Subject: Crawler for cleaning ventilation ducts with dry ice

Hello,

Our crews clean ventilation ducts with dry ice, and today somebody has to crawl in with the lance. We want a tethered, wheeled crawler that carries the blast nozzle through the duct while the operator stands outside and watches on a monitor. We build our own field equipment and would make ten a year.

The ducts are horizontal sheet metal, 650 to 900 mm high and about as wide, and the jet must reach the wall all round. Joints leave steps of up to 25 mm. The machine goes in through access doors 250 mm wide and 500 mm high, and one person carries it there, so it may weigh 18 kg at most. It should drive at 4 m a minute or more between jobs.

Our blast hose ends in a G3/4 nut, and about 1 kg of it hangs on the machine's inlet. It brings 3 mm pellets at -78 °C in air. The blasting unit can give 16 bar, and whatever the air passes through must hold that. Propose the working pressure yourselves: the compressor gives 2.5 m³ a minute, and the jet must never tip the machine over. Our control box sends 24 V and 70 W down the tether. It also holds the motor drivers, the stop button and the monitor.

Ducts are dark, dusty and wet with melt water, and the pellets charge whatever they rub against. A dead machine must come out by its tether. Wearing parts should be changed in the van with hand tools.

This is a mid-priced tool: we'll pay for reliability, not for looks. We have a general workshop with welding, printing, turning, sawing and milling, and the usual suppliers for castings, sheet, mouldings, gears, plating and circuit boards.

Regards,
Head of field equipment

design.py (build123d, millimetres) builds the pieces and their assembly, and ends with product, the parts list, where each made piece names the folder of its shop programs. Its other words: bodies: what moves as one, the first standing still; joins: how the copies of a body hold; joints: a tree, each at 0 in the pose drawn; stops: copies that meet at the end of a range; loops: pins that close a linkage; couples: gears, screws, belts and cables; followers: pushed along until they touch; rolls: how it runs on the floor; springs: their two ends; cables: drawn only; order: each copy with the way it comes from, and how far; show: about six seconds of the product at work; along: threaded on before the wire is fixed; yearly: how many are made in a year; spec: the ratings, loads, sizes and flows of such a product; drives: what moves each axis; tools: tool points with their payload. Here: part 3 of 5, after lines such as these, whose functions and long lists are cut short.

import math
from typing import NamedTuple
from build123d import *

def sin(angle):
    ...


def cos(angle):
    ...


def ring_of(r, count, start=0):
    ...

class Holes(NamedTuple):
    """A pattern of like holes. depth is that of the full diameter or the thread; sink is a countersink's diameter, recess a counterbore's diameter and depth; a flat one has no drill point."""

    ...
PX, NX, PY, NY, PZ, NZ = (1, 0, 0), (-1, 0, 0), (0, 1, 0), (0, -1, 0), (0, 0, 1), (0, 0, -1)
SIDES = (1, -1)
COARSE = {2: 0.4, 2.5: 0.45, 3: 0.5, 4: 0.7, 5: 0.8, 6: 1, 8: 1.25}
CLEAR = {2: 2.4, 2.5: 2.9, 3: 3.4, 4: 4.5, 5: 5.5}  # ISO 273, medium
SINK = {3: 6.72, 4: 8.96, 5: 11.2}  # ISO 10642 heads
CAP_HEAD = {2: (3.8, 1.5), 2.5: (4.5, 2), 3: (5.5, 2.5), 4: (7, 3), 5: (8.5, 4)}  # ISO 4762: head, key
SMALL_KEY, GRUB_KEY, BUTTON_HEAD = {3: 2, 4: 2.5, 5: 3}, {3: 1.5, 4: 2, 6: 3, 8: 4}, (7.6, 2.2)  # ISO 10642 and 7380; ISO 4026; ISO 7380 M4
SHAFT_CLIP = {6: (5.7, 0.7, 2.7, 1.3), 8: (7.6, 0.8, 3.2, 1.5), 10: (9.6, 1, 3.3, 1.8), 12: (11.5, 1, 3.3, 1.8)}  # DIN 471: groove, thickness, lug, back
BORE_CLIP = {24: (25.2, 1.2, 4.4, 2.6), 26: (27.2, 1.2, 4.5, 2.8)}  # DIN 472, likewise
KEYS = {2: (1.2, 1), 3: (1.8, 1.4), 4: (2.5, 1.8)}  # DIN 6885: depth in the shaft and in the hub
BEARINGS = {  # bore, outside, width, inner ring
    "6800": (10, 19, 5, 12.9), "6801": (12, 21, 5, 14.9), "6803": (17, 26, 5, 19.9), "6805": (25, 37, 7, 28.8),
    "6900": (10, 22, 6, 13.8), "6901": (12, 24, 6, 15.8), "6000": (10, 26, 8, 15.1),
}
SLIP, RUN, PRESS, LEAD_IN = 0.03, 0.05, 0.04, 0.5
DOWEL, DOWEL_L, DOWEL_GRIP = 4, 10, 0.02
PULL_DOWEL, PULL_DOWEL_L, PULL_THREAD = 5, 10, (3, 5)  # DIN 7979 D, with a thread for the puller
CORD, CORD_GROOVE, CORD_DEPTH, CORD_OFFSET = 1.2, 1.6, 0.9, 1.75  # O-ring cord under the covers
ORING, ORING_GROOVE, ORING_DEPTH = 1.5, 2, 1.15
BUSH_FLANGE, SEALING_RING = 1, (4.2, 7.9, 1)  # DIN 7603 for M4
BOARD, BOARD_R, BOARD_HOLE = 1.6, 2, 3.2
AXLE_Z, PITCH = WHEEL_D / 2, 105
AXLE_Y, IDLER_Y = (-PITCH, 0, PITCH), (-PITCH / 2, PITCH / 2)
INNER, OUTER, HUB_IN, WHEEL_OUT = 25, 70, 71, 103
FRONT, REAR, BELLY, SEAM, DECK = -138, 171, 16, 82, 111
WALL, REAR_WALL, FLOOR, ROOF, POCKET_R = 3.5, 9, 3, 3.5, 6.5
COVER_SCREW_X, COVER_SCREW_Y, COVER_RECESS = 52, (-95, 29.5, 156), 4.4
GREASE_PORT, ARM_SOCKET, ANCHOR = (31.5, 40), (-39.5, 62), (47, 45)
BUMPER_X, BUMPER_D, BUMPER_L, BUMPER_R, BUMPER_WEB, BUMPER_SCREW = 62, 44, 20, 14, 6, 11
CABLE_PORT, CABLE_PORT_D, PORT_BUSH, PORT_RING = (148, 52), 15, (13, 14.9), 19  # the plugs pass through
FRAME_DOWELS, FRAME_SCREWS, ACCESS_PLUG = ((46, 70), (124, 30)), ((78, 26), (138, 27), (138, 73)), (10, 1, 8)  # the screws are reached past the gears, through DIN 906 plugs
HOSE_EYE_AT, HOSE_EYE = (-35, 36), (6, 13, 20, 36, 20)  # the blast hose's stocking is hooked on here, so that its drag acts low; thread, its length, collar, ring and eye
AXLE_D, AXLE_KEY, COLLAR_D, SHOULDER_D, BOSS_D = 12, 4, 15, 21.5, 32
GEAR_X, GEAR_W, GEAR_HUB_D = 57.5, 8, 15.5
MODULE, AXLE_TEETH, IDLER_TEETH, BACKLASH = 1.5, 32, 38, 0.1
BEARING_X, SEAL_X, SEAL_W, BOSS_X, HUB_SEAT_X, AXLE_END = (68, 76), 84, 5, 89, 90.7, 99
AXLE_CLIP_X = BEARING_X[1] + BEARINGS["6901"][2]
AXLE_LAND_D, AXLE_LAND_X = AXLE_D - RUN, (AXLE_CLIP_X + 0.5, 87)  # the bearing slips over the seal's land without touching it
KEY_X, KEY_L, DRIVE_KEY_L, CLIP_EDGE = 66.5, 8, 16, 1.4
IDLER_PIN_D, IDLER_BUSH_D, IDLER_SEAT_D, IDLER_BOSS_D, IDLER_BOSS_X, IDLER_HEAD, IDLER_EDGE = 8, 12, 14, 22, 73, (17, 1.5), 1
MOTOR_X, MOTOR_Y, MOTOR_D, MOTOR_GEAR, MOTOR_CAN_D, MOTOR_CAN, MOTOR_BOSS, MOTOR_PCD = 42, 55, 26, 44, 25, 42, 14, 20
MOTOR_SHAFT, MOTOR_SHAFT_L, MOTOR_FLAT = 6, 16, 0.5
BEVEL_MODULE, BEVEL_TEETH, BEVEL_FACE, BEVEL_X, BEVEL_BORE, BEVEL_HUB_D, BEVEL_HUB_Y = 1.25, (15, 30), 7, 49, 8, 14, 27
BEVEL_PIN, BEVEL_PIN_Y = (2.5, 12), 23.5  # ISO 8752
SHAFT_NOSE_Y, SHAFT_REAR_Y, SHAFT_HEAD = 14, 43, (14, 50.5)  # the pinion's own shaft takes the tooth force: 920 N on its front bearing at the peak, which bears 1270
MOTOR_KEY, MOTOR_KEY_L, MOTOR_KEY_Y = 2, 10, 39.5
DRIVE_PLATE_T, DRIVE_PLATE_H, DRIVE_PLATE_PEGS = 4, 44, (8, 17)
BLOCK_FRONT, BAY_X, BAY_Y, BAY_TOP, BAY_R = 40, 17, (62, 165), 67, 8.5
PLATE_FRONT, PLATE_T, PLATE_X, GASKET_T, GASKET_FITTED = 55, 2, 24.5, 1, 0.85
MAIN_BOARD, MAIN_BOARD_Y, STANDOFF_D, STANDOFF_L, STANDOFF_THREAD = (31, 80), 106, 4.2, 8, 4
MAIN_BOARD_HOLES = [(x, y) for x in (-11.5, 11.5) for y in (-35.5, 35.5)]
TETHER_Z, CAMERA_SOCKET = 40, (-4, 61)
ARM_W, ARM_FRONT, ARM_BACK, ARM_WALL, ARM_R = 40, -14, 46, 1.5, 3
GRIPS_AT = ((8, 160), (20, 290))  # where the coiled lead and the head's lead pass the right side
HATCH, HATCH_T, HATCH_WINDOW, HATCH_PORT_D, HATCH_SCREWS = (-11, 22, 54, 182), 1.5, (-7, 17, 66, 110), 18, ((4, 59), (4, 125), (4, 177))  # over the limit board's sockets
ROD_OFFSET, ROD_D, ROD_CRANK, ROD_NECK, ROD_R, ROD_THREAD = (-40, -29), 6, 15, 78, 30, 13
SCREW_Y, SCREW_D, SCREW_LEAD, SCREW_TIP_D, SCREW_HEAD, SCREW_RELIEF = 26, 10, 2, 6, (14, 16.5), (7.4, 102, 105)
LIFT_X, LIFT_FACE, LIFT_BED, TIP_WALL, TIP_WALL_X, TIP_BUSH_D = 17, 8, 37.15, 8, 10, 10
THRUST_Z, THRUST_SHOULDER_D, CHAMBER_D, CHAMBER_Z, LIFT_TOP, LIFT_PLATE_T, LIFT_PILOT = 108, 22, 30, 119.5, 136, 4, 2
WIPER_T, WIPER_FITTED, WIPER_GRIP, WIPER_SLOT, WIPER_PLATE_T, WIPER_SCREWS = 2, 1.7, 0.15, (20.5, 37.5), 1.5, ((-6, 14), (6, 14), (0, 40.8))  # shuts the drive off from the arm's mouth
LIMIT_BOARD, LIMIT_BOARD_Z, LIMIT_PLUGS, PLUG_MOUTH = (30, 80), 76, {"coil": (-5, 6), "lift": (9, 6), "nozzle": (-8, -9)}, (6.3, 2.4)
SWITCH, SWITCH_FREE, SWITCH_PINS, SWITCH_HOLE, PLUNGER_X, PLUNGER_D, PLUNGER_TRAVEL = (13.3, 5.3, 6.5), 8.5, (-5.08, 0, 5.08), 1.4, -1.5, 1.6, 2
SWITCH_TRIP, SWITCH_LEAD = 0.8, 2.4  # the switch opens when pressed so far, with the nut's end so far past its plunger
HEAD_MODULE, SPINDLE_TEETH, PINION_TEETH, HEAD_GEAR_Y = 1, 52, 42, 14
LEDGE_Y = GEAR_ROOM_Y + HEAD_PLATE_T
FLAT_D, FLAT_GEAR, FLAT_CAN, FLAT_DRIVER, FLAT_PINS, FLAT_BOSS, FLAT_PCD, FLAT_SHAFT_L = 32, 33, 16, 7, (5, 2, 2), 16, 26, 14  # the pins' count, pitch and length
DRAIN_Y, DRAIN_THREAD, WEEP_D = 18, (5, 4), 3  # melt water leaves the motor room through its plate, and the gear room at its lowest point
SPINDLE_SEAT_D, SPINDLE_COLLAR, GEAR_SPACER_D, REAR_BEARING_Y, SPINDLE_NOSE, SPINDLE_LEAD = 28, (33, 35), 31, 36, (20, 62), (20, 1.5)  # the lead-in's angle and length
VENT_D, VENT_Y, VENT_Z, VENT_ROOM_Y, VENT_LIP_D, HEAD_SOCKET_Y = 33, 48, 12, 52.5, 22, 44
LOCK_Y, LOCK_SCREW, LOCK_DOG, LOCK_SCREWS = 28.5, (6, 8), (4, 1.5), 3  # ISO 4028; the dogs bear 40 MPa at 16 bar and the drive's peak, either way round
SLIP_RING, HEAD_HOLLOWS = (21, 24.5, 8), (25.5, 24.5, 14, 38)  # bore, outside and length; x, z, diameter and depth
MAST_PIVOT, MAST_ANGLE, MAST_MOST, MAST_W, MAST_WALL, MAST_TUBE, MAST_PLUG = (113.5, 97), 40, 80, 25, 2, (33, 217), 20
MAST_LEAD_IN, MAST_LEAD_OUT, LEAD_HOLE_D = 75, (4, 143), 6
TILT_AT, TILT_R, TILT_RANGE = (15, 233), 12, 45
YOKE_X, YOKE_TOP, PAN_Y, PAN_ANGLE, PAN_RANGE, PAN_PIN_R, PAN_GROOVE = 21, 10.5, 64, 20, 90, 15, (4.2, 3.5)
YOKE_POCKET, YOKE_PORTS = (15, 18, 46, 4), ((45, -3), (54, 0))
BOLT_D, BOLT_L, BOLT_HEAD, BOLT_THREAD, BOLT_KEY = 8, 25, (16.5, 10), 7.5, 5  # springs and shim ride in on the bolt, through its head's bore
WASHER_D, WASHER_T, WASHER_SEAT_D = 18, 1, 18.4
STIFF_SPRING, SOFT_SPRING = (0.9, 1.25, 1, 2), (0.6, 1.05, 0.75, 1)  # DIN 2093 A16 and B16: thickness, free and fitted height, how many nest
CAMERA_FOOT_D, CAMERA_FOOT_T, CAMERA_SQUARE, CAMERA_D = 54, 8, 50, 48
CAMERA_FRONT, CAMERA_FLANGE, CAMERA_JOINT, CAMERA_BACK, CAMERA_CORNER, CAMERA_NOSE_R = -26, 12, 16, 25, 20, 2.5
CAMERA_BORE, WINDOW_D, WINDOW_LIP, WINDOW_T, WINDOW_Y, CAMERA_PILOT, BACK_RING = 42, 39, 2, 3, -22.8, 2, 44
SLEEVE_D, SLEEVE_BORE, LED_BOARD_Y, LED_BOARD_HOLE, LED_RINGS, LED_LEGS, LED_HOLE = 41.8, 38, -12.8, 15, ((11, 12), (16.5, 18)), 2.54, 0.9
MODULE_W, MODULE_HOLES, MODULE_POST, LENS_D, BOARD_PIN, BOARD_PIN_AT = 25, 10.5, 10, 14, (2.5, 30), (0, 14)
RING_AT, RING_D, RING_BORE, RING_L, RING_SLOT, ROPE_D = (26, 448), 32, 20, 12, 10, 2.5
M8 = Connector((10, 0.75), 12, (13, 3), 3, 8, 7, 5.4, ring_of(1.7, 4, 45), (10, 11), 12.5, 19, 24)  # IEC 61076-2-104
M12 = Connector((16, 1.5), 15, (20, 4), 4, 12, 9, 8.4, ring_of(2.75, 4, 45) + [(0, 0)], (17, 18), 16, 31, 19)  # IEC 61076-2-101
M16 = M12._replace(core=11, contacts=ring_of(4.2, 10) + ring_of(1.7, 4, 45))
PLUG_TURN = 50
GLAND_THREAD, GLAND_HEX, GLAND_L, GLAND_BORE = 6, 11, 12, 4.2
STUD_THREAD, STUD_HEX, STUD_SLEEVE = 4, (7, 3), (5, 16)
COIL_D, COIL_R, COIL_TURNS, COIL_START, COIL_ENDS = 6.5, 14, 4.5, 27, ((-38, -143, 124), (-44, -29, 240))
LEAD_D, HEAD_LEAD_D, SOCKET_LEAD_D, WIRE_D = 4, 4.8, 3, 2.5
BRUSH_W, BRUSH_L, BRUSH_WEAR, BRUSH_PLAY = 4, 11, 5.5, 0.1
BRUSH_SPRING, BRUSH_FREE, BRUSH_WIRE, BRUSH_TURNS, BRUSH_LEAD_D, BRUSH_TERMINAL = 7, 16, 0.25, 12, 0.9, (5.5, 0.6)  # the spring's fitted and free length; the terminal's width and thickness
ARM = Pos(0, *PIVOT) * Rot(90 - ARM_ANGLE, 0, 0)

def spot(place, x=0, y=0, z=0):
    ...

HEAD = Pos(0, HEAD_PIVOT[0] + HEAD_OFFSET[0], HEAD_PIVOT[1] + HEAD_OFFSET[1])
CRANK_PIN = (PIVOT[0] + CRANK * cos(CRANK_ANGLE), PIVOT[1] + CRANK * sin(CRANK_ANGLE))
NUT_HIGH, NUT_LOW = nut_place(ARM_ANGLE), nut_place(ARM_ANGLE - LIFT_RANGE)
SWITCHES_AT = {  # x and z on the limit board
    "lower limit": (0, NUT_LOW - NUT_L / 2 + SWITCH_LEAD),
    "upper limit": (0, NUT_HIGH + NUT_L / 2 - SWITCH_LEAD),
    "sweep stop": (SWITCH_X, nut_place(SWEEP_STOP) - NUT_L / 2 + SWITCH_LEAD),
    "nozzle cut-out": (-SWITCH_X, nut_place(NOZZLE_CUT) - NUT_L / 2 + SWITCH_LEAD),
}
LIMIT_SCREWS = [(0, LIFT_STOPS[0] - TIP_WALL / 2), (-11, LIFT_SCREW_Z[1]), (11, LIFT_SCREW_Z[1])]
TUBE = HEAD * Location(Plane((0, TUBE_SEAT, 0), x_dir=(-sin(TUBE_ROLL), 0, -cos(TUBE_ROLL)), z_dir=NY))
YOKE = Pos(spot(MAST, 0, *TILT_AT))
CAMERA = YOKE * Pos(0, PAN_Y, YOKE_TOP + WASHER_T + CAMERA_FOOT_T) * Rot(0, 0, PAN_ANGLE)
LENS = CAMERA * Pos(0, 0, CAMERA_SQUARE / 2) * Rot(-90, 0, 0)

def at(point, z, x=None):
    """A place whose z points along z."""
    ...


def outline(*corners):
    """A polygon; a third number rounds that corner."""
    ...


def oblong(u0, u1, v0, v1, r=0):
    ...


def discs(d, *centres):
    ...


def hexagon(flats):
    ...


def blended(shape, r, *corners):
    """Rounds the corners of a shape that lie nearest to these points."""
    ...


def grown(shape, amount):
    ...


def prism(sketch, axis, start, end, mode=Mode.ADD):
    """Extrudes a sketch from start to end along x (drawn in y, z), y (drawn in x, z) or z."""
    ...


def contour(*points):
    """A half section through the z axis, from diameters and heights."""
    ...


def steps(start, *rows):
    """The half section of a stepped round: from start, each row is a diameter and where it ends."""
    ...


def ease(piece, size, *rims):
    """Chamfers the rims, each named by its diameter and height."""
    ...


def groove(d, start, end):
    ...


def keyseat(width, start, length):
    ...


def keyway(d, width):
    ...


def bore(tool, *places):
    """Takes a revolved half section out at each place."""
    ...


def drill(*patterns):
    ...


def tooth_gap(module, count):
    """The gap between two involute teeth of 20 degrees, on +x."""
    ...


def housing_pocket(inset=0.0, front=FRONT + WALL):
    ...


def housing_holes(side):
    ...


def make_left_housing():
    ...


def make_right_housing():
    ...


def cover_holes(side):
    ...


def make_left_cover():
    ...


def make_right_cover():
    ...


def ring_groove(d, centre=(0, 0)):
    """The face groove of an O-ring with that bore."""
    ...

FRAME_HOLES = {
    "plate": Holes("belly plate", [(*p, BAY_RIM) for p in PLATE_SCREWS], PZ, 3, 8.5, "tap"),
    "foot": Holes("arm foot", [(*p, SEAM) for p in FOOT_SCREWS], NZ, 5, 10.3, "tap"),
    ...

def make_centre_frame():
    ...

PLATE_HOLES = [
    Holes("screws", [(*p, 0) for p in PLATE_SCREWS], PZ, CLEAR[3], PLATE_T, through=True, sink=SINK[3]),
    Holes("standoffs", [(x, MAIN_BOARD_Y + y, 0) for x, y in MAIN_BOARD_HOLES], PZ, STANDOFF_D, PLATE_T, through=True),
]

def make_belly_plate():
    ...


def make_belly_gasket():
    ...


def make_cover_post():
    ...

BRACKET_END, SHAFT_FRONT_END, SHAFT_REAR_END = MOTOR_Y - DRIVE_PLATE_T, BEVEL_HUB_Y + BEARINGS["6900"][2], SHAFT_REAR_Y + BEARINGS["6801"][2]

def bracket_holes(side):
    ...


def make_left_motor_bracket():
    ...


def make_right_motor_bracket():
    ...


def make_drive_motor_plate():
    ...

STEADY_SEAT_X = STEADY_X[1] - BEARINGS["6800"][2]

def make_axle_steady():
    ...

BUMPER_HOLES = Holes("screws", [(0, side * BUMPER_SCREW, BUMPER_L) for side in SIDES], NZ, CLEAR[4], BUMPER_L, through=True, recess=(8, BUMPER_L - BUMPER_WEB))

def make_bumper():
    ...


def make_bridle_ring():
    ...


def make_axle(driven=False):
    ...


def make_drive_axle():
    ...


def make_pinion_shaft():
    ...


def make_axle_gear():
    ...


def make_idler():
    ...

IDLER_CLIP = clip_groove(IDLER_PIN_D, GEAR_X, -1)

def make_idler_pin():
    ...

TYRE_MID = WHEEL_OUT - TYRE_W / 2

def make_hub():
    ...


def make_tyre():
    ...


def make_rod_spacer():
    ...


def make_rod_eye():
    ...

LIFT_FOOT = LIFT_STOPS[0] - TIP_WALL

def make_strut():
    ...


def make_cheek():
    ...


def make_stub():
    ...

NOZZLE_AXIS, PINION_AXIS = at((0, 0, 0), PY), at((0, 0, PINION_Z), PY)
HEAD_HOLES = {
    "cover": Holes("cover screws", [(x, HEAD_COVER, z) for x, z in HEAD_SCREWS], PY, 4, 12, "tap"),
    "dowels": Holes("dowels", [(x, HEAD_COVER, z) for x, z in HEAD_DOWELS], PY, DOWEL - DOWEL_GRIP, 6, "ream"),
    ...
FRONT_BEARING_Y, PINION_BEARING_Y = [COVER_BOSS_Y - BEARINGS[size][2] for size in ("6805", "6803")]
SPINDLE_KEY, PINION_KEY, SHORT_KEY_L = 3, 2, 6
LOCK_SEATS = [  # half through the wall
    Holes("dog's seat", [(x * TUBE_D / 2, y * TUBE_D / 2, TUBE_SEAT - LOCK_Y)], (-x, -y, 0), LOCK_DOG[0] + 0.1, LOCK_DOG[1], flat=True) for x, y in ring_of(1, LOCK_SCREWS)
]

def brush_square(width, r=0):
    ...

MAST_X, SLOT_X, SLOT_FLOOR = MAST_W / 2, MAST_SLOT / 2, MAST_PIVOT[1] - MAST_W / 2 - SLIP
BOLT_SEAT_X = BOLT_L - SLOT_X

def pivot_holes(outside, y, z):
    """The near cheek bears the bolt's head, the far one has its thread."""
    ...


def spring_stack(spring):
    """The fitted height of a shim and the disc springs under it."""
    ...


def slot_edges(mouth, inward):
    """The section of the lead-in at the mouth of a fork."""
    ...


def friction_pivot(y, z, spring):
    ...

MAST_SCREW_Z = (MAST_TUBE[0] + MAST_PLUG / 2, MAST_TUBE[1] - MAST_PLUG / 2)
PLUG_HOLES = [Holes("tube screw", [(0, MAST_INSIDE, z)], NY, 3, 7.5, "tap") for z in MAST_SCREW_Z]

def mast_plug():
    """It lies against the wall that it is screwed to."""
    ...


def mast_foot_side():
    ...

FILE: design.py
def make_mast_foot():
    with BuildPart() as foot:
        prism(mast_foot_side(), "x", -MAST_X, MAST_X)
        prism(mast_plug(), "z", MAST_TUBE[0], MAST_TUBE[0] + MAST_PLUG)
        friction_pivot(0, 0, STIFF_SPRING)
        drill(PLUG_HOLES[0])
    return foot.part


MAST_TUBE_HOLES = [
    Holes("plug screws", [(0, MAST_X, z) for z in MAST_SCREW_Z], NY, CLEAR[3], MAST_WALL, through=True, sink=SINK[3]),
    Holes("camera lead in", [(0, MAST_X, MAST_LEAD_IN)], NY, LEAD_HOLE_D, MAST_WALL, through=True),
    Holes("camera lead out", [(MAST_X, *MAST_LEAD_OUT)], NX, LEAD_HOLE_D, MAST_WALL, through=True),
]


def make_mast_tube():
    with BuildPart() as tube:
        with BuildSketch(Plane.XY.offset(MAST_TUBE[0])):
            Rectangle(MAST_W, MAST_W)
            Rectangle(MAST_W - 2 * MAST_WALL, MAST_W - 2 * MAST_WALL, mode=Mode.SUBTRACT)
        extrude(amount=MAST_TUBE[1] - MAST_TUBE[0])
        drill(*MAST_TUBE_HOLES)
    return tube.part


def mast_top_side():
    """The yoke's crotch meets one flat or the other at the ends of the tilt."""
    (y, z), level = TILT_AT, 90 - MAST_ANGLE
    low, high, reach = level - TILT_RANGE, level + TILT_RANGE, TILT_R / cos(TILT_RANGE)
    back = y + (TILT_R - (MAST_TUBE[1] - z) * sin(low)) / cos(low)
    top = z + (TILT_R + (MAST_X + y) * cos(high)) / sin(high)
    return outline((-MAST_X, MAST_TUBE[1]), (back, MAST_TUBE[1]), (y + reach * cos(level), z + reach * sin(level), TILT_R), (-MAST_X, top))


def make_mast_top():
    with BuildPart() as top:
        prism(mast_top_side(), "x", -MAST_X, MAST_X)
        prism(mast_plug(), "z", MAST_TUBE[1] - MAST_PLUG, MAST_TUBE[1])
        friction_pivot(*TILT_AT, SOFT_SPRING)
        drill(PLUG_HOLES[1])
    return top.part


YOKE_END, CROTCH_Y = PAN_Y + YOKE_X, TILT_R + SLIP
PAN_SEAT = YOKE_TOP + 2 * WASHER_T + spring_stack(SOFT_SPRING) - BOLT_L
YOKE_HOLES = {
    "pan": Holes("pan bolt", [(0, PAN_Y, -TILT_R)], PZ, BOLT_D, YOKE_TOP + TILT_R, "ream", True),
    "stop": Holes("pan stop", [(0, PAN_Y + PAN_PIN_R, YOKE_TOP)], NZ, DOWEL - DOWEL_GRIP, 6, "ream"),
    "ports": Holes("lamp mount", [(YOKE_X, y, z) for y, z in YOKE_PORTS], NX, 3, 4, "tap"),
}


def yoke_side():
    return blended(discs(2 * TILT_R) + oblong(0, YOKE_END, -TILT_R, YOKE_TOP), POCKET_R, (TILT_R / 2, YOKE_TOP))


def yoke_plan():
    return oblong(-YOKE_X, YOKE_X, -TILT_R, PAN_Y) + discs(2 * YOKE_X, (0, PAN_Y))


def yoke_pocket():
    return oblong(-YOKE_POCKET[0], YOKE_POCKET[0], *YOKE_POCKET[1:3], POCKET_R)


def make_yoke():
    with BuildPart() as yoke:
        prism(yoke_side(), "x", -YOKE_X, YOKE_X)
        prism(yoke_plan(), "z", -TILT_R, TILT_R, Mode.INTERSECT)
        prism(oblong(-SLOT_X, SLOT_X, -TILT_R, CROTCH_Y), "z", -TILT_R, TILT_R, Mode.SUBTRACT)
        prism(slot_edges(-TILT_R, 1), "z", -TILT_R, TILT_R, Mode.SUBTRACT)
        prism(yoke_pocket(), "z", -TILT_R, YOKE_POCKET[3], Mode.SUBTRACT)
        prism(discs(WASHER_SEAT_D, (0, PAN_Y)), "z", -TILT_R, PAN_SEAT, Mode.SUBTRACT)
        drill(*YOKE_HOLES.values(), *pivot_holes(YOKE_X, 0, 0))
    return yoke.part


BOLT_RELIEF = (4.6, -BOLT_L - 1.6, -BOLT_L)
BOLT_HOLE = Holes("socket", [(0, 0, BOLT_HEAD[1])], NZ, BOLT_KEY, BOLT_KEY + 1.5)


def make_pivot_bolt():
    head = BOLT_HEAD[0] - RUN
    with BuildPart() as bolt:
        revolve(steps(-BOLT_L - BOLT_THREAD, (6, -BOLT_L), (BOLT_D - RUN, 0), (head, BOLT_HEAD[1])), Axis.Z)
        ease(bolt, 0.7, (6, -BOLT_L - BOLT_THREAD), (head, BOLT_HEAD[1]))
        ease(bolt, 0.3, (BOLT_D - RUN, -BOLT_L))
        groove(*BOLT_RELIEF)
        drill(BOLT_HOLE)
        prism(hexagon(BOLT_KEY), "z", BOLT_HEAD[1] - BOLT_KEY, BOLT_HEAD[1], Mode.SUBTRACT)
    return bolt.part


# ---- Camera; its round pieces lie along z, which counts to the rear, with y down
CAMERA_STAND = [(side * 8, (CAMERA_JOINT + CAMERA_BACK) / 2) for side in SIDES]
CAMERA_FOOT_HOLES = {
    "bolt": Holes("pan bolt", [(0, 0, -CAMERA_FOOT_T)], PZ, 6, CAMERA_FOOT_T, "tap", True),
    "screws": Holes("camera screws", [(*p, -CAMERA_FOOT_T) for p in CAMERA_STAND], PZ, CLEAR[3], CAMERA_FOOT_T, through=True, sink=SINK[3]),
}


def pan_groove():
    with BuildSketch() as flat:
        SlotArc(CenterArc((0, 0), PAN_PIN_R, 90 - PAN_RANGE, 2 * PAN_RANGE, mode=Mode.PRIVATE), PAN_GROOVE[0])
    return flat.sketch


def make_camera_foot():
    with BuildPart() as foot:
        revolve(steps(-CAMERA_FOOT_T, (CAMERA_FOOT_D, 0)), Axis.Z)
        ease(foot, LEAD_IN, (CAMERA_FOOT_D, 0), (CAMERA_FOOT_D, -CAMERA_FOOT_T))
        prism(pan_groove(), "z", -CAMERA_FOOT_T, PAN_GROOVE[1] - CAMERA_FOOT_T, Mode.SUBTRACT)
        drill(*CAMERA_FOOT_HOLES.values())
    return foot.part


PILOT_Y = CAMERA_JOINT - CAMERA_PILOT
CAMERA_CORNERS = [(x * CAMERA_CORNER, y * CAMERA_CORNER) for x in SIDES for y in SIDES]
MODULE_CORNERS = [(x * MODULE_HOLES, y * MODULE_HOLES) for x in SIDES for y in SIDES]
CAMERA_BACK_HOLES = {
    "barrel": Holes("barrel screws", [(*p, CAMERA_JOINT) for p in CAMERA_CORNERS], PZ, 3, CAMERA_BACK - CAMERA_JOINT, "tap", True),
    "module": Holes("module posts", [(*p, PILOT_Y) for p in MODULE_CORNERS], PZ, 2, 4, "tap"),
    "pin": Holes("pin that clocks the LED board", [(*BOARD_PIN_AT, PILOT_Y)], PZ, BOARD_PIN[0] - DOWEL_GRIP, LED_BOARD_Y + BOARD_PIN[1] - PILOT_Y + 0.3, "ream"),
    "gland": Holes("lead gland", [(0, 0, PILOT_Y)], PZ, 8, CAMERA_BACK - PILOT_Y, "tap", True),
    "foot": Holes("foot screws", [(x, CAMERA_SQUARE / 2, z) for x, z in CAMERA_STAND], NY, 3, 9, "tap"),
}
BARREL_HOLES = Holes("flange screws", [(*p, CAMERA_FLANGE) for p in CAMERA_CORNERS], PZ, CLEAR[3], CAMERA_JOINT - CAMERA_FLANGE, through=True)


def camera_square():
    half = CAMERA_SQUARE / 2
    return oblong(-half, half, -half, half, 1)


def make_camera_back():
    with BuildPart() as back:
        prism(camera_square(), "z", CAMERA_JOINT, CAMERA_BACK)
        prism(discs(CAMERA_BORE - RUN), "z", PILOT_Y, CAMERA_JOINT)
        prism(ring_groove(BACK_RING), "z", CAMERA_JOINT, CAMERA_JOINT + ORING_DEPTH, Mode.SUBTRACT)
        drill(*CAMERA_BACK_HOLES.values())
    return back.part


def make_camera_barrel():
    with BuildPart() as barrel:
        revolve(steps(CAMERA_FRONT, (CAMERA_D, CAMERA_FLANGE)), Axis.Z)
        fillet(barrel.edges().group_by(Axis.Z)[0], CAMERA_NOSE_R)
        prism(camera_square(), "z", CAMERA_FLANGE, CAMERA_JOINT)
        revolve(steps(CAMERA_FRONT, (WINDOW_D, CAMERA_FRONT + WINDOW_LIP), (CAMERA_BORE, CAMERA_JOINT)), Axis.Z, mode=Mode.SUBTRACT)
        ease(barrel, LEAD_IN, (CAMERA_BORE, CAMERA_JOINT))
        drill(BARREL_HOLES)
    return barrel.part


def make_sleeve(start, end):
    with BuildPart() as sleeve:
        revolve(contour((SLEEVE_BORE, start), (SLEEVE_D, start), (SLEEVE_D, end), (SLEEVE_BORE, end)), Axis.Z)
        ease(sleeve, 0.3, (SLEEVE_D, start), (SLEEVE_D, end))
    return sleeve.part


def make_front_sleeve():
    return make_sleeve(WINDOW_Y + WINDOW_T, LED_BOARD_Y)


def make_rear_sleeve():  # it is faced to suit the window's thickness, so that the O-ring is squeezed by a fifth
    return make_sleeve(LED_BOARD_Y + BOARD, PILOT_Y)


# ---- Bare circuit boards
LEDS = [Rot(0, 0, 360 * k / count) * Pos(r, 0) for r, count in LED_RINGS for k in range(count)]
LIMIT_BOARD_HOLES = [(x, z - LIMIT_BOARD_Z) for x, z in LIMIT_SCREWS]


def make_board(shape, *holes):
    with BuildPart() as board:
        prism(shape, "z", 0, BOARD)
        for d, centres in holes:
            prism(discs(d, *centres), "z", 0, BOARD, Mode.SUBTRACT)
    return board.part


def board_outline(width, length):
    return oblong(-width / 2, width / 2, -length / 2, length / 2, BOARD_R)


def make_main_board():
    return make_board(board_outline(*MAIN_BOARD), (BOARD_HOLE, MAIN_BOARD_HOLES))


def make_limit_board():
    return make_board(board_outline(*LIMIT_BOARD), (BOARD_HOLE, LIMIT_BOARD_HOLES), (SWITCH_HOLE, [(x + pin, z - LIMIT_BOARD_Z) for x, z in SWITCHES_AT.values() for pin in SWITCH_PINS]))


def make_led_board():
    return make_board(discs(SLEEVE_D), (LED_BOARD_HOLE, [(0, 0)]), (BOARD_PIN[0] + 0.2, [(0, -BOARD_PIN_AT[1])]), (LED_HOLE, [spot(place, 0, side * LED_LEGS / 2)[:2] for place in LEDS for side in SIDES]))


# ---- Bought parts
def socket(key, top, depth):
    prism(hexagon(key), "z", top - depth, top, Mode.SUBTRACT)


def shank(d, length):
    point = 0.7 * COARSE[d]
    return [(0, -length), (d - 2 * point, -length), (d, point - length)]


def make_cap_screw(d, length):
    head, key = CAP_HEAD[d]
    with BuildPart() as screw:
        revolve(contour(*shank(d, length), (d, 0), (head, 0), (head, d, d / 10), (0, d)), Axis.Z)
        socket(key, d, 0.55 * d)
    return screw.part


def make_countersunk_screw(d, length):
    with BuildPart() as screw:
        revolve(contour(*shank(d, length), (d, (d - SINK[d]) / 2), (SINK[d], 0), (0, 0)), Axis.Z)
        socket(SMALL_KEY[d], 0, 0.45 * d)
    return screw.part


def make_button_screw(length):
    head, height = BUTTON_HEAD
    with BuildPart() as screw:
        revolve(contour(*shank(4, length), (4, 0), (head, 0), (head, 0.4), (0.75 * head, 0.85 * height, 2), (3.2, height), (0, height)), Axis.Z)
        socket(SMALL_KEY[4], height, 0.6 * height)
    return screw.part


def make_set_screw(d, length):
    with BuildPart() as screw:
        revolve(contour(*shank(d, length), (d, 0), (0, 0)), Axis.Z)
        socket(GRUB_KEY[d], 0, 0.45 * d)
    return screw.part


def make_dog_screw():
    (d, length), (dog, reach) = LOCK_SCREW, LOCK_DOG
    with BuildPart() as screw:
        revolve(contour((0, -length), (dog, -length), (dog, reach - length), (d, reach - length + (d - dog) / 2), (d, 0), (0, 0)), Axis.Z)
        socket(GRUB_KEY[d], 0, d / 3)
    return screw.part


def make_pull_dowel():  # its thread opens at the belly and is filled with wax
    with BuildPart() as dowel:
        revolve(steps(0, (PULL_DOWEL, PULL_DOWEL_L)), Axis.Z)
        ease(dowel, 0.3, (PULL_DOWEL, 0), (PULL_DOWEL, PULL_DOWEL_L))
        drill(Holes("puller", [(0, 0, 0)], PZ, *PULL_THREAD, "tap"))
    return dowel.part


def make_access_plug():  # its taper of 1 in 16 is left out
    d, pitch, length = ACCESS_PLUG
    with BuildPart() as plug:
        revolve(steps(-length, (d, 0)), Axis.Z)
        ease(plug, 0.6 * pitch, (d, 0), (d, -length))
        socket(d / 2, 0, length / 2)
    return plug.part


def make_hose_eye():
    d, length, collar, outside, inside = HOSE_EYE
    with BuildPart() as eye:
        revolve(contour(*shank(d, length), (d, 0), (collar, 0), (collar, d / 2), (d, d), (0, d)), Axis.Z)
        with Locations(Location((0, 0, outside / 2 + 0.2), (90, 0, 0))):
            Torus((outside + inside) / 4, (outside - inside) / 4)
    return eye.part


def make_spring_pin():
    d, length = BEVEL_PIN
    with BuildPart() as pin:
        revolve(contour((d - 1, -length / 2), (d, -length / 2), (d, length / 2), (d - 1, length / 2)), Axis.Z)
        ease(pin, 0.25, (d, -length / 2), (d, length / 2))
        prism(oblong(-0.15, 0.15, 0, d), "z", -length / 2, length / 2, Mode.SUBTRACT)
    return pin.part


BRUSH_HEEL = BRUSH_TERMINAL[1] + BRUSH_SPRING
BRUSH_REACH = BRUSH_HEEL + BRUSH_L + math.sqrt(SLIP_RING[1] ** 2 - BRUSH_W**2) / 2  # from the terminal's back to the ring's axis


def make_brush_terminal():
    width, thickness = BRUSH_TERMINAL
    with BuildPart() as terminal:
        prism(brush_square(width, 1), "z", 0, thickness)
        prism(discs(BRUSH_LEAD_D + 0.8), "z", thickness, thickness + 1)
    return terminal.part


def make_brush_spring():
    rise = BRUSH_SPRING - BRUSH_WIRE - 0.1
    with BuildPart() as spring:
        with BuildLine():
            turns = Helix(rise / BRUSH_TURNS, rise, (BRUSH_W - BRUSH_WIRE) / 2 - 0.3, center=(0, 0, BRUSH_TERMINAL[1] + (BRUSH_SPRING - rise) / 2))
        with BuildSketch(Plane(turns @ 0, z_dir=turns % 0)):
            Circle(BRUSH_WIRE / 2)
        sweep(is_frenet=True)
    return spring.part


def make_brush_lead():  # its slack for the wear is left out
    with BuildPart() as lead:
        prism(discs(BRUSH_LEAD_D), "z", BRUSH_TERMINAL[1] + 1, BRUSH_HEEL)
    return lead.part


def make_brush():  # it is bedded in on the ring
    with BuildPart() as brush:
        prism(brush_square(BRUSH_W), "z", BRUSH_HEEL, BRUSH_HEEL + BRUSH_L)
        chamfer(brush.edges().group_by(Axis.Z)[0], 0.3)
        prism(discs(SLIP_RING[1], (0, BRUSH_REACH)), "x", -BRUSH_W, BRUSH_W, Mode.SUBTRACT)
    return brush.part


def make_drain():  # its gauze is left out
    d, length = DRAIN_THREAD
    with BuildPart() as drain:
        revolve(contour(*shank(d, length), (d, 0), (0, 0)), Axis.Z)
        prism(hexagon(8), "z", 0, 3.5)
        prism(discs(3), "z", -length, 3.5, Mode.SUBTRACT)
    return drain.part


def make_vent_valve():
    with BuildPart() as valve:
        revolve(contour(*shank(5, 4), (5, 0), (7, 0), (7, 7, 1.5), (0, 7)), Axis.Z)
        prism(hexagon(8), "z", 0, 3.5)
        prism(discs(2), "z", -4, 7, Mode.SUBTRACT)
    return valve.part


def make_lock_nut():
    with BuildPart() as nut:
        revolve(contour((ROD_D, 0), (10, 0), (12, 0.6), (12, 2.4), (10, 3), (ROD_D, 3)), Axis.Z)
        prism(hexagon(10), "z", 0, 3, Mode.INTERSECT)
    return nut.part


def make_ring(inside, outside, length):
    """Washers, shims and plain bushes; without a bore, pins and the window."""
    with BuildPart() as ring:
        revolve(contour((inside, 0), (outside, 0), (outside, length), (inside, length)), Axis.Z)
        if length > 5:
            ease(ring, 0.3, (outside, 0), (outside, length))
    return ring.part


def make_flanged_bush(inside, length, flange):
    with BuildPart() as bush:
        revolve(contour((inside, BUSH_FLANGE - length), (inside + 2, BUSH_FLANGE - length), (inside + 2, 0), (flange, 0), (flange, BUSH_FLANGE), (inside, BUSH_FLANGE)), Axis.Z)
        ease(bush, 0.3, (inside + 2, BUSH_FLANGE - length), (inside, BUSH_FLANGE))
    return bush.part


def make_inner_ring(size):
    inside, _, width, shoulder = BEARINGS[size]
    with BuildPart() as ring:
        revolve(contour((inside, 0), (shoulder, 0), (shoulder, width), (inside, width)), Axis.Z)
    return ring.part


def make_outer_ring(size):
    inside, outside, width, shoulder = BEARINGS[size]
    rim, seal = outside - shoulder + inside, shoulder + 0.1
    with BuildPart() as ring:
        revolve(contour((seal, 0.3), (rim, 0.3), (rim, 0), (outside, 0), (outside, width), (rim, width), (rim, width - 0.3), (seal, width - 0.3)), Axis.Z)
    return ring.part


def make_lip_seal(inside, outside, width):
    """Its open side, toward the grease, the air pressure or the blast's spray, is at z = width."""
    with BuildPart() as seal:
        revolve(contour((inside + 1.4, 0), (outside, 0), (outside, width), (outside - 2, width), (outside - 2, 1.5), (inside + 3, 1.5), (inside + 3, width - 0.5), (inside + 1.4, width - 0.5), (inside, width - 1.3), (inside, width - 1.7)), Axis.Z)
    return seal.part


def make_o_ring(inside):
    with BuildPart() as ring:
        Torus((inside + ORING) / 2, ORING / 2)
    return ring.part


def make_cord(room):
    path = grown(room, CORD_OFFSET).face().outer_wire()
    with BuildPart() as cord:
        with BuildSketch(Plane(path @ 0, x_dir=PZ, z_dir=path % 0)):
            Circle(CORD / 2)
        sweep(path=path)
    return cord.part


def make_shaft_circlip(d):
    root, thickness, lug, back = SHAFT_CLIP[d]
    lugs = [((root + lug) / 2 * cos(side * 30), (root + lug) / 2 * sin(side * 30)) for side in SIDES]
    with BuildPart() as clip:
        prism(discs(root + 1.6 * back, (-0.2 * back, 0)) + discs(lug, *lugs), "z", 0, thickness)
        prism(discs(root) + oblong(0, d, -d / 12, d / 12) + discs(lug / 2.5, *lugs), "z", 0, thickness, Mode.SUBTRACT)
    return clip.part


def make_bore_circlip(d):
    root, thickness, lug, back = BORE_CLIP[d]
    lugs = [((root - lug - 0.4) / 2 * cos(side * 26), (root - lug - 0.4) / 2 * sin(side * 26)) for side in SIDES]
    with BuildPart() as clip:
        prism(discs(root) - discs(root - 1.6 * back, (0.2 * back, 0)) + discs(lug - 0.4, *lugs), "z", 0, thickness)
        prism(oblong(0, d, -back, back) + discs(lug / 2.2, *lugs), "z", 0, thickness, Mode.SUBTRACT)
    return clip.part


def make_key(width, length):
    """It lies along z, with its underside on x = 0."""
    with BuildPart() as key:
        prism(keyseat(width, 0, length), "x", 0, width)
    return key.part


def make_disc_spring(spring):
    thickness, free, *_ = spring
    with BuildPart() as disc:
        revolve(contour((2 * BOLT_D, 0), (2 * BOLT_D, thickness), (BOLT_D + 0.2, free), (BOLT_D + 0.2, free - thickness)), Axis.Z)
    return disc.part


def motor_taps(pcd, d):
    return Holes("mounting", [(*p, 0) for p in ring_of(pcd / 2, 4, 45)], NZ, d, 5, "tap", True)


def make_gearbox(d, length, boss, taps):
    """The front face is at z = 0, and the shaft points to +z."""
    with BuildPart() as gearbox:
        revolve(steps(-length, (d, 0), (boss, 2)), Axis.Z)
        ease(gearbox, 0.4, (d, -length), (d, 0))
        revolve(steps(-5, (MOTOR_SHAFT + 0.2, 2)), Axis.Z, mode=Mode.SUBTRACT)
        drill(taps)
    return gearbox.part


def make_motor_can(d, start, length, tags=5):
    end = -start - length
    with BuildPart() as can:
        revolve(contour((0, end), (d, end, 0.8), (d, -start), (0, -start)), Axis.Z)
        for side in SIDES:
            prism(oblong(side * d / 3 - 0.25, side * d / 3 + 0.25, -1.25, 1.25), "z", end - tags, end)
    return can.part


def make_motor_driver():
    """The brushless motor's own electronics, with pins for plus, minus, speed, direction and frame."""
    count, pitch, length = FLAT_PINS
    with BuildPart() as driver:
        revolve(contour((0, 0), (FLAT_D, 0), (FLAT_D, FLAT_DRIVER, 0.8), (0, FLAT_DRIVER)), Axis.Z)
        prism(discs(0.8, *[(-FLAT_D / 3, pitch * (k - count // 2)) for k in range(count)]), "z", FLAT_DRIVER, FLAT_DRIVER + length)
    return driver.part


def make_motor_shaft(length, key_at=None, key_length=SHORT_KEY_L):
    with BuildPart() as shaft:
        revolve(steps(-5, (MOTOR_SHAFT, length)), Axis.Z)
        ease(shaft, 0.4, (MOTOR_SHAFT, length))
        if key_at:
            prism(keyseat(PINION_KEY, key_at, key_length), "x", MOTOR_SHAFT / 2 - KEYS[PINION_KEY][0], MOTOR_SHAFT, Mode.SUBTRACT)
        else:
            prism(oblong(MOTOR_SHAFT / 2 - MOTOR_FLAT, MOTOR_SHAFT, -MOTOR_SHAFT, MOTOR_SHAFT), "z", 4, length, Mode.SUBTRACT)
    return shaft.part


def bevel_teeth(count, mate, *body):
    """Straight bevel teeth that meet at the origin and lie toward +z, with a tooth on +x; body closes the half section."""
    cone, reach = math.degrees(math.atan2(count, mate)), BEVEL_MODULE * math.hypot(count, mate) / 2
    toe = 1 - BEVEL_FACE / reach
    point = lambda scale, height: (2 * scale * (reach * sin(cone) + height * cos(cone)), scale * (reach * cos(cone) - height * sin(cone)))
    revolve(contour(point(toe, -2 * BEVEL_MODULE), point(toe, BEVEL_MODULE), point(1, BEVEL_MODULE), point(1, -2 * BEVEL_MODULE), *body), Axis.Z)
    sections = [Pos(0, 0, scale * reach / cos(cone)) * Rot(0, cone, 0) * tooth_gap(scale * BEVEL_MODULE, count / cos(cone)) for scale in (toe - 0.02, 1.02)]
    gap = Solid.make_loft([section.face().outer_wire() for section in sections], ruled=True)
    add([Rot(0, 0, 360 * (k + 0.5) / count) * gap for k in range(count)], mode=Mode.SUBTRACT)


def make_bevel_pinion():
    toe = 13.3
    with BuildPart() as pinion:
        bevel_teeth(*BEVEL_TEETH, (BEVEL_HUB_D, 20), (BEVEL_HUB_D, BEVEL_HUB_Y), (BEVEL_BORE, BEVEL_HUB_Y), (BEVEL_BORE, toe))
        drill(Holes("spring pin", [(BEVEL_HUB_D / 2, 0, BEVEL_PIN_Y)], NX, BEVEL_PIN[0], BEVEL_HUB_D, through=True))
    return pinion.part


def make_bevel_wheel():
    front, back = BEVEL_X - MOTOR_X, GEAR_X - MOTOR_X
    with BuildPart() as wheel:
        bevel_teeth(*BEVEL_TEETH[::-1], (22, 12), (22, back), (AXLE_D, back), (AXLE_D, front), (21, front))
        prism(keyway(AXLE_D, AXLE_KEY), "z", 0, back, Mode.SUBTRACT)
    return wheel.part


def make_socket_shell(c, *nose):
    with BuildPart() as shell:
        revolve(steps(-c.tail, (c.panel[0], 0), c.flange, *nose), Axis.Z)
        ease(shell, 0.4, c.flange)
        prism(discs(c.thread), "z", -c.tail, c.tail, Mode.SUBTRACT)
    return shell.part


def make_socket_insert(c):
    floor = c.flange[1] - c.depth
    with BuildPart() as insert:
        revolve(steps(-c.tail, (c.thread, floor), (c.core, c.flange[1] - 0.5)), Axis.Z)
        prism(discs(1.4, *c.contacts), "z", -c.tail - c.cups, -c.tail)
        prism(discs(1.05, *c.contacts), "z", floor, c.flange[1], Mode.SUBTRACT)
    return insert.part


def plug_reach(c):
    return c.depth - 0.5


def plug_elbow(c):
    return Pos(0, 0, c.bend) * Rot(0, 90, 0)


def make_plug_ring(c):
    reach = plug_reach(c)
    with BuildPart() as ring:
        revolve(steps(0, (c.thread, reach), c.ring), Axis.Z)
        ease(ring, 0.3, c.ring, (c.thread, 0))
        middle = (reach + c.ring[1]) / 2
        groove(c.ring[0] - 1.5, middle - 0.75, middle + 0.75)
        prism(discs(c.core + 1.8), "z", 0, c.ring[1], Mode.SUBTRACT)
    return ring.part


def make_plug_body(c, lead):
    elbow, top = plug_elbow(c), c.bend + c.body / 2
    with BuildPart() as body:
        revolve(contour((0, 0.4), (c.core + 1.6, 0.4), (c.core + 1.6, c.ring[1]), (c.body, c.ring[1]), (c.body, top, 0.375 * c.body), (0, top)), Axis.Z)
        revolve(elbow * contour((0, 0), (c.body - 3, 0), (lead + 3, c.arm), (0, c.arm)), Axis((0, 0, c.bend), PX))
        bore(steps(c.arm - 8, (lead, c.arm)), elbow)
        prism(discs(c.core + 0.3) - discs(1, *c.contacts), "z", 0, c.depth, Mode.SUBTRACT)
    return body.part


def make_gland():
    with BuildPart() as gland:
        revolve(contour((0, -GLAND_THREAD), (8, -GLAND_THREAD), (8, 0), (GLAND_HEX - 1, 0), (GLAND_HEX - 1, GLAND_L, 2.5), (0, GLAND_L)), Axis.Z)
        for start, end in ((0, 3), (4.5, 9)):
            prism(hexagon(GLAND_HEX), "z", start, end)
        prism(discs(GLAND_BORE), "z", -GLAND_THREAD, GLAND_L, Mode.SUBTRACT)
    return gland.part


def make_grommet(hole, inside, wall):
    rim, lip = hole + 3, 1.5
    with BuildPart() as grommet:
        revolve(contour((inside, -wall - lip), (rim, -wall - lip, 0.8), (rim, -wall), (hole, -wall), (hole, 0), (rim, 0), (rim, lip, 0.8), (inside, lip)), Axis.Z)
    return grommet.part


def make_cord_grip(size, cord):
    """A strain relief bushing, closed round its cord; its head lies on z = 0."""
    hole, flats, neck, head, length = size
    tail, rim = head - length, hole + 3
    with BuildPart() as grip:
        revolve(contour((cord, tail), (hole - 1.8, tail), (hole + 1, -neck), (hole - 0.2, -neck), (hole - 0.2, 0), (rim, 0), (rim, head, 0.8), (cord, head)), Axis.Z)
        for side in SIDES:
            prism(oblong(-rim, rim, side * (flats / 2 - 0.1), side * rim), "z", tail, 0, Mode.SUBTRACT)
            prism(oblong(-rim, rim, side * (flats / 2 + 1.2), side * rim), "z", 0, head, Mode.SUBTRACT)
    return grip.part


def make_blind_standoff():  # its flush hexagon head, which displaces the sheet and holds it there, is left out
    with BuildPart() as standoff:
        revolve(steps(0, (STANDOFF_D, STANDOFF_L)), Axis.Z)
        prism(discs(3), "z", STANDOFF_L - STANDOFF_THREAD, STANDOFF_L, Mode.SUBTRACT)
    return standoff.part


def make_swage_stud():
    with BuildPart() as stud:
        revolve(steps(-STUD_THREAD, (4, 0), STUD_SLEEVE), Axis.Z)
        prism(hexagon(STUD_HEX[0]), "z", 0, STUD_HEX[1])
        prism(discs(ROPE_D), "z", STUD_HEX[1] + 1, STUD_SLEEVE[1], Mode.SUBTRACT)
    return stud.part


def make_switch_case():
    """It stands on z = 0, with its pins below."""
    length, width, height = SWITCH
    with BuildPart() as case:
        prism(oblong(-length / 2, length / 2, -width / 2, width / 2), "z", 0, height)
        prism(discs(PLUNGER_D + 0.1, (PLUNGER_X, 0)), "z", height - 1.2 - PLUNGER_TRAVEL, height, Mode.SUBTRACT)
        for x in SWITCH_PINS:
            prism(oblong(x - 0.25, x + 0.25, -0.6, 0.6), "z", -3.5, 0)
    return case.part


def make_switch_plunger():
    with BuildPart() as plunger:
        revolve(contour((0, SWITCH[2] - 1.2), (PLUNGER_D, SWITCH[2] - 1.2), (PLUNGER_D, SWITCH_FREE, PLUNGER_D / 2 - 0.01), (0, SWITCH_FREE)), Axis.Z)
    return plunger.part


def make_led():
    with BuildPart() as led:
        revolve(contour((0, 0), (3.8, 0), (3.8, 1), (3, 1), (3, 5.2, 1.4), (0, 5.2)), Axis.Z)
        for side in SIDES:
            prism(oblong(-0.25, 0.25, side * LED_LEGS / 2 - 0.25, side * LED_LEGS / 2 + 0.25), "z", -BOARD - 1, 0)
    return led.part


MODULE_Y = PILOT_Y - MODULE_POST


def make_module_post():
    with BuildPart() as post:
        prism(hexagon(4), "z", 0, MODULE_POST)
        prism(discs(2), "z", -3, 0)
        prism(discs(2), "z", MODULE_POST - 4, MODULE_POST, Mode.SUBTRACT)
    return post.part


def make_camera_module():
    face, front = MODULE_Y - BOARD, WINDOW_Y + WINDOW_T + 0.8
    with BuildPart() as module:
        prism(oblong(-MODULE_W / 2, MODULE_W / 2, -MODULE_W / 2, MODULE_W / 2, 1.5) - discs(2.2, *MODULE_CORNERS), "z", face, MODULE_Y)
        prism(oblong(-7.5, 7.5, -7.5, 7.5, 2), "z", face - 8, face)
        revolve(contour((0, front + 1), (LENS_D / 2, front + 1), (LENS_D - 2, front), (LENS_D, front), (LENS_D, front + 4), (12, front + 4), (12, face - 8), (0, face - 8)), Axis.Z)  # M12 x 0.5 lens
    return module.part


# ---- Where the copies stand; left before right, front before rear
def outboard(side, y):
    return at((0, y, AXLE_Z), (side, 0, 0))


def across(y, z, x=0, side=1, place=Location()):
    """A place on a transverse axis, x from the middle, that points to that side."""
    return place * at((side * x, y, z), (side, 0, 0))


def up(place, z):
    return place * Pos(0, 0, z)


def heads(*patterns, place=Location(), sunk=0.0):
    """Where the heads of the screws in these holes bear."""
    return [up(place * at(point, tuple(-Vector(h.along))), -sunk - (h.recess[1] if h.recess else 0)) for h in patterns for point in h.at]


WHEELS = [outboard(side, y) for side in SIDES for y in AXLE_Y]
DRIVEN, CARRIED = WHEELS[1::3], [place for k, place in enumerate(WHEELS) if k % 3 != 1]

IDLERS = [outboard(side, y) * Rot(0, 0, 180 / IDLER_TEETH) for side in SIDES for y in IDLER_Y]
AXLE_BEARINGS = [up(place, x) for place in WHEELS for x in BEARING_X]
KEY_FLOOR = AXLE_D / 2 - KEYS[AXLE_KEY][0]
MOTORS = [at((side * MOTOR_X, MOTOR_Y, AXLE_Z), NY, (-side, 0, 0)) for side in SIDES]
BEVEL_PINIONS = [up(place, MOTOR_Y) * Rot(180, 0, 0) for place in MOTORS]
DRIVE_PLATES = [Pos(side * MOTOR_X, BRACKET_END, AXLE_Z) for side in SIDES]
STEADIES = [Pos(), Rot(0, 0, 180)]
COVER_SEATS = heads(*[cover_holes(side)["screws"] for side in SIDES])
MAIN_BOARD_AT = Pos(0, MAIN_BOARD_Y, BELLY + STANDOFF_L) * Rot(0, 0, 180)
SOCKET = at((ARM_SOCKET[0], FRONT, ARM_SOCKET[1]), NY, (-sin(PLUG_TURN), 0, cos(PLUG_TURN)))
PLUG = up(SOCKET, M12.flange[1] - plug_reach(M12))
LEAD_SOCKETS = [at(FRAME_HOLES["camera"].at[0], PY, NX), HEAD * at(HEAD_HOLES["socket"].at[0], NX, (0, 1, -1))]  # for the camera and for the nozzle motor
LEAD_PLUGS = [up(place, M8.flange[1] - plug_reach(M8)) for place in LEAD_SOCKETS]
TETHER = at((0, REAR, TETHER_Z), PY)
BUMPERS = [at((side * BUMPER_X, REAR, SEAM), PY) for side in SIDES]
ANCHORS = heads(*[housing_holes(side)["anchor"] for side in SIDES])
RING = at((RING_AT[0], RING_AT[1] - RING_L / 2, math.sqrt(RING_D**2 - RING_SLOT**2) / 2), PY)

LIFT = ARM * Pos(0, SCREW_Y) * Rot(0, 0, -90)
LIFT_MOTOR = up(LIFT, LIFT_TOP + LIFT_PLATE_T) * Rot(180, 0, 0)
NUT = ARM * Pos(0, SCREW_Y, NUT_HIGH)
NUT_PIN = spot(NUT)[1:]
STRUT_WAY = (0, NUT_PIN[0] - CRANK_PIN[0], NUT_PIN[1] - CRANK_PIN[1])
LIMIT_BOARD_AT = ARM * at((0, LIFT_FACE, LIMIT_BOARD_Z), NY)
SWITCHES = {name: ARM * at((x, LIFT_FACE, z), PY) for name, (x, z) in SWITCHES_AT.items()}
PRESSED = {name: SWITCH_TRIP * (name == "upper limit") for name in SWITCHES}
WIPER_SEAT, HATCH_X = LIFT_FOOT - WIPER_FITTED - WIPER_PLATE_T, ARM_W / 2 + GASKET_FITTED + HATCH_T
ARM_GRIPS = [across(y, z, x, -1, ARM) for (y, z), x in zip(GRIPS_AT, (HATCH_X, ARM_W / 2))]

NOZZLE, PINION = HEAD * NOZZLE_AXIS, HEAD * PINION_AXIS
SPINDLE, PINION_TURNED = NOZZLE * Rot(0, 0, 90), PINION * Rot(0, 0, 90 + 180 / PINION_TEETH)
FLAT_MOTOR_AT, FLAT_SHAFT_AT = [up(place, LEDGE_Y) * Rot(180, 0, 0) for place in (PINION, PINION_TURNED)]
SPINDLE_BEARINGS = [up(NOZZLE, y) for y in (FRONT_BEARING_Y, REAR_BEARING_Y)]
EARTHING = across(VENT_Y, 0, -BRUSH_REACH, place=HEAD)
TUBE_SCREWS = heads(*LOCK_SEATS, place=TUBE, sunk=LOCK_DOG[1] - LOCK_SCREW[1])

PAN = YOKE * Pos(0, PAN_Y)
BOLTS = [across(*MAST_PIVOT, BOLT_SEAT_X), across(0, 0, BOLT_SEAT_X, 1, YOKE), up(CAMERA, -CAMERA_FOOT_T - BOLT_L) * Rot(180, 0, 0)]
SPRINGS = [STIFF_SPRING, SOFT_SPRING, SOFT_SPRING]
DISC_SPRINGS = [up(bolt, k * spring[0] - spring_stack(spring)) for bolt, spring in zip(BOLTS, SPRINGS) for k in range(spring[3])]
WASHERS = [up(bolt, z) for bolt, spring in zip(BOLTS, SPRINGS) for z in (-spring_stack(spring) - WASHER_T, -BOLT_L)]
LED_BOARD_AT = up(LENS, LED_BOARD_Y + BOARD) * Rot(180, 0, 0)
GLAND = up(LENS, CAMERA_BACK)

if __name__ == "__main__":
    post, bumper, axle, drive_axle, axle_gear, idler, idler_pin = make_cover_post(), make_bumper(), make_axle(), make_drive_axle(), make_axle_gear(), make_idler(), make_idler_pin()
    hub, tyre, bevel_wheel, bevel_pinion, eye, spacer, strut = make_hub(), make_tyre(), make_bevel_wheel(), make_bevel_pinion(), make_rod_eye(), make_rod_spacer(), make_strut()
    cheek, stub, bolt, led, dowel, short_key = make_cheek(), make_stub(), make_pivot_bolt(), make_led(), make_ring(0, DOWEL, DOWEL_L), make_key(AXLE_KEY, KEY_L)
    clip = {d: make_shaft_circlip(d) for d in SHAFT_CLIP}
    assembly = Compound(children=[
        Pos() * make_centre_frame(),  # Centre frame-1
        Pos() * make_left_housing(),  # Left housing-1
        Pos() * make_right_housing(),  # Right housing-1
        Pos() * make_left_cover(),  # Left cover-1
        Pos() * make_right_cover(),  # Right cover-1
        *[place * Pos(0, 0, SEAM - CORD_DEPTH / 2) * make_cord(housing_pocket()) for place in (Pos(), Pos(-INNER - OUTER, 0))],  # Cover cord
        *[across(y, z, INNER + WALL - DOWEL_L, side) * dowel for side in SIDES for y, z in FRAME_DOWELS],  # Housing dowel
        *[across(*CABLE_PORT, INNER - ORING_DEPTH / 2, side) * make_o_ring(PORT_RING) for side in SIDES],  # Port O-ring
        *[across(*CABLE_PORT, BAY_X, side) * make_ring(*PORT_BUSH, INNER + WALL - BAY_X) for side in SIDES],  # Port bush
        *[across(y, z, INNER + WALL, side) * make_cap_screw(5, 12) for side in SIDES for y, z in FRAME_SCREWS],  # Housing screw
        *[across(y, z, OUTER - WALL + ACCESS_PLUG[2], side) * make_access_plug() for side in SIDES for y, z in FRAME_SCREWS],  # Access plug
        *[Pos(side * COVER_SCREW_X, y, BELLY + FLOOR) * post for side in SIDES for y in COVER_SCREW_Y[::2]],  # Cover post
        *[place * make_countersunk_screw(4, 10) for side in SIDES for place in heads(housing_holes(side)["floor"])],  # Floor screw
        *[Pos(point) * make_pull_dowel() for side in SIDES for point in housing_holes(side)["pegs"].at],  # Floor dowel
        *[place * make_ring(*SEALING_RING) for place in COVER_SEATS],  # Cover screw seal
        *[up(place, SEALING_RING[2]) * make_cap_screw(4, 35) for place in COVER_SEATS],  # Cover screw
        *[place * make_set_screw(4, 5) for side in SIDES for place in heads(housing_holes(side)["grease"], sunk=0.3)],  # Grease plug
        *[place * bumper for place in BUMPERS],  # Bumper
        *[place * make_cap_screw(4, 10) for seat in BUMPERS for place in heads(BUMPER_HOLES, place=seat)],  # Bumper screw
        *[place * make_swage_stud() for place in ANCHORS],  # Bridle stud
        RING * make_bridle_ring(),  # Bridle ring-1
        heads(housing_holes(-1)["eye"])[0] * make_hose_eye(),  # Hose eye-1
        Pos(0, 0, BELLY) * make_belly_plate(),  # Belly plate-1
        Pos(0, 0, BELLY + PLATE_T) * make_belly_gasket(),  # Belly gasket-1
        *[place * make_countersunk_screw(3, 10) for place in heads(PLATE_HOLES[0], place=Pos(0, 0, BELLY))],  # Belly screw
        *[Pos(x, y, BELLY) * make_blind_standoff() for x, y, _ in PLATE_HOLES[1].at],  # Board standoff
        MAIN_BOARD_AT * make_main_board(),  # Main board-1
        *[MAIN_BOARD_AT * Pos(x, y, BOARD) * make_cap_screw(3, 5) for x, y in MAIN_BOARD_HOLES],  # Main board screw
        TETHER * make_socket_shell(M16, (16, 11)),  # Tether socket-1
        TETHER * make_socket_insert(M16),  # Tether contacts-1
        SOCKET * make_socket_shell(M12),  # Arm socket-1
        SOCKET * make_socket_insert(M12),  # Arm socket contacts-1
        PLUG * make_plug_ring(M12),  # Plug ring-1
        PLUG * make_plug_body(M12, COIL_D),  # Plug-1
        *[place * make_socket_shell(M8) for place in LEAD_SOCKETS],  # Lead socket
        *[place * make_socket_insert(M8) for place in LEAD_SOCKETS],  # Lead socket contacts
        *[place * make_plug_ring(M8) for place in LEAD_PLUGS],  # Lead plug ring
        LEAD_PLUGS[0] * make_plug_body(M8, LEAD_D),  # Camera plug-1
        LEAD_PLUGS[1] * make_plug_body(M8, HEAD_LEAD_D),  # Head plug-1
        GLAND * make_gland(),  # Gland-1
        *[place * axle for place in CARRIED],  # Axle
        *[place * drive_axle for place in DRIVEN],  # Drive axle
        *[place * make_inner_ring("6901") for place in AXLE_BEARINGS],  # Axle bearing inner
        *[place * make_outer_ring("6901") for place in AXLE_BEARINGS],  # Axle bearing outer
        *[up(place, AXLE_CLIP_X) * make_bore_circlip(24) for place in WHEELS],  # Axle bearing circlip
        *[up(place, SEAL_X + SEAL_W) * Rot(180, 0, 0) * make_lip_seal(AXLE_LAND_D, BEARINGS["6901"][1], SEAL_W) for place in WHEELS],  # Axle seal
        *[place * Pos(KEY_FLOOR, 0, KEY_X - KEY_L) * short_key for place in CARRIED],  # Gear key
        *[place * Pos(KEY_FLOOR, 0, KEY_X - DRIVE_KEY_L) * make_key(AXLE_KEY, DRIVE_KEY_L) for place in DRIVEN],  # Drive key
        *[up(place, GEAR_X) * axle_gear for place in WHEELS],  # Axle gear
        *[up(place, MOTOR_X) * bevel_wheel for place in DRIVEN],  # Bevel wheel
        *[up(place, (BEVEL_X if place in DRIVEN else GEAR_X) - SHAFT_CLIP[AXLE_D][1]) * clip[AXLE_D] for place in WHEELS],  # Gear circlip
        *[place * make_axle_steady() for place in STEADIES],  # Axle steady
        *[up(place, STEADY_SEAT_X) * make_inner_ring("6800") for place in DRIVEN],  # Steady bearing inner
        *[up(place, STEADY_SEAT_X) * make_outer_ring("6800") for place in DRIVEN],  # Steady bearing outer
        *[place * hub for place in WHEELS],  # Hub
        *[up(place, TYRE_MID) * tyre for place in WHEELS],  # Tyre
        *[up(place, WHEEL_OUT) * make_countersunk_screw(5, 12) for place in WHEELS],  # Wheel screw
        *[place * idler_pin for place in IDLERS],  # Idler pin
        *[up(place, GEAR_X) * idler for place in IDLERS],  # Idler
        *[up(place, GEAR_X) * make_ring(IDLER_PIN_D, IDLER_BUSH_D, GEAR_W) for place in IDLERS],  # Idler bush
        *[up(place, IDLER_CLIP[1]) * clip[IDLER_PIN_D] for place in IDLERS],  # Idler circlip
        Pos() * make_left_motor_bracket(),  # Left motor bracket-1
        Pos() * make_right_motor_bracket(),  # Right motor bracket-1
        *[place * make_pinion_shaft() for place in BEVEL_PINIONS],  # Pinion shaft
        *[up(place, BEVEL_HUB_Y) * make_inner_ring("6900") for place in BEVEL_PINIONS],  # Front shaft bearing inner
        *[up(place, BEVEL_HUB_Y) * make_outer_ring("6900") for place in BEVEL_PINIONS],  # Front shaft bearing outer
        *[up(place, SHAFT_REAR_Y) * make_inner_ring("6801") for place in BEVEL_PINIONS],  # Rear shaft bearing inner
        *[up(place, SHAFT_REAR_Y) * make_outer_ring("6801") for place in BEVEL_PINIONS],  # Rear shaft bearing outer
        *[place * make_drive_motor_plate() for place in DRIVE_PLATES],  # Drive motor plate
        *[up(place, -5.5) * dowel for side in SIDES for place in heads(bracket_holes(side)["plate dowels"])],  # Drive plate dowel
        *[place * make_cap_screw(3, 10) for side in SIDES for place in heads(bracket_holes(side)["plate"], sunk=-DRIVE_PLATE_T)],  # Drive plate screw
        *[place * make_gearbox(MOTOR_D, MOTOR_GEAR, MOTOR_BOSS, motor_taps(MOTOR_PCD, 2.5)) for place in MOTORS],  # Drive gearbox
        *[place * Rot(0, 0, 90) * make_motor_can(MOTOR_CAN_D, MOTOR_GEAR, MOTOR_CAN) for place in MOTORS],  # Drive motor
        *[place * make_motor_shaft(MOTOR_SHAFT_L, MOTOR_Y - MOTOR_KEY_Y - MOTOR_KEY_L, MOTOR_KEY_L) for place in MOTORS],  # Drive shaft
        *[place * Pos(MOTOR_SHAFT / 2 - KEYS[MOTOR_KEY][0], 0, MOTOR_KEY_Y) * make_key(MOTOR_KEY, MOTOR_KEY_L) for place in BEVEL_PINIONS],  # Motor key
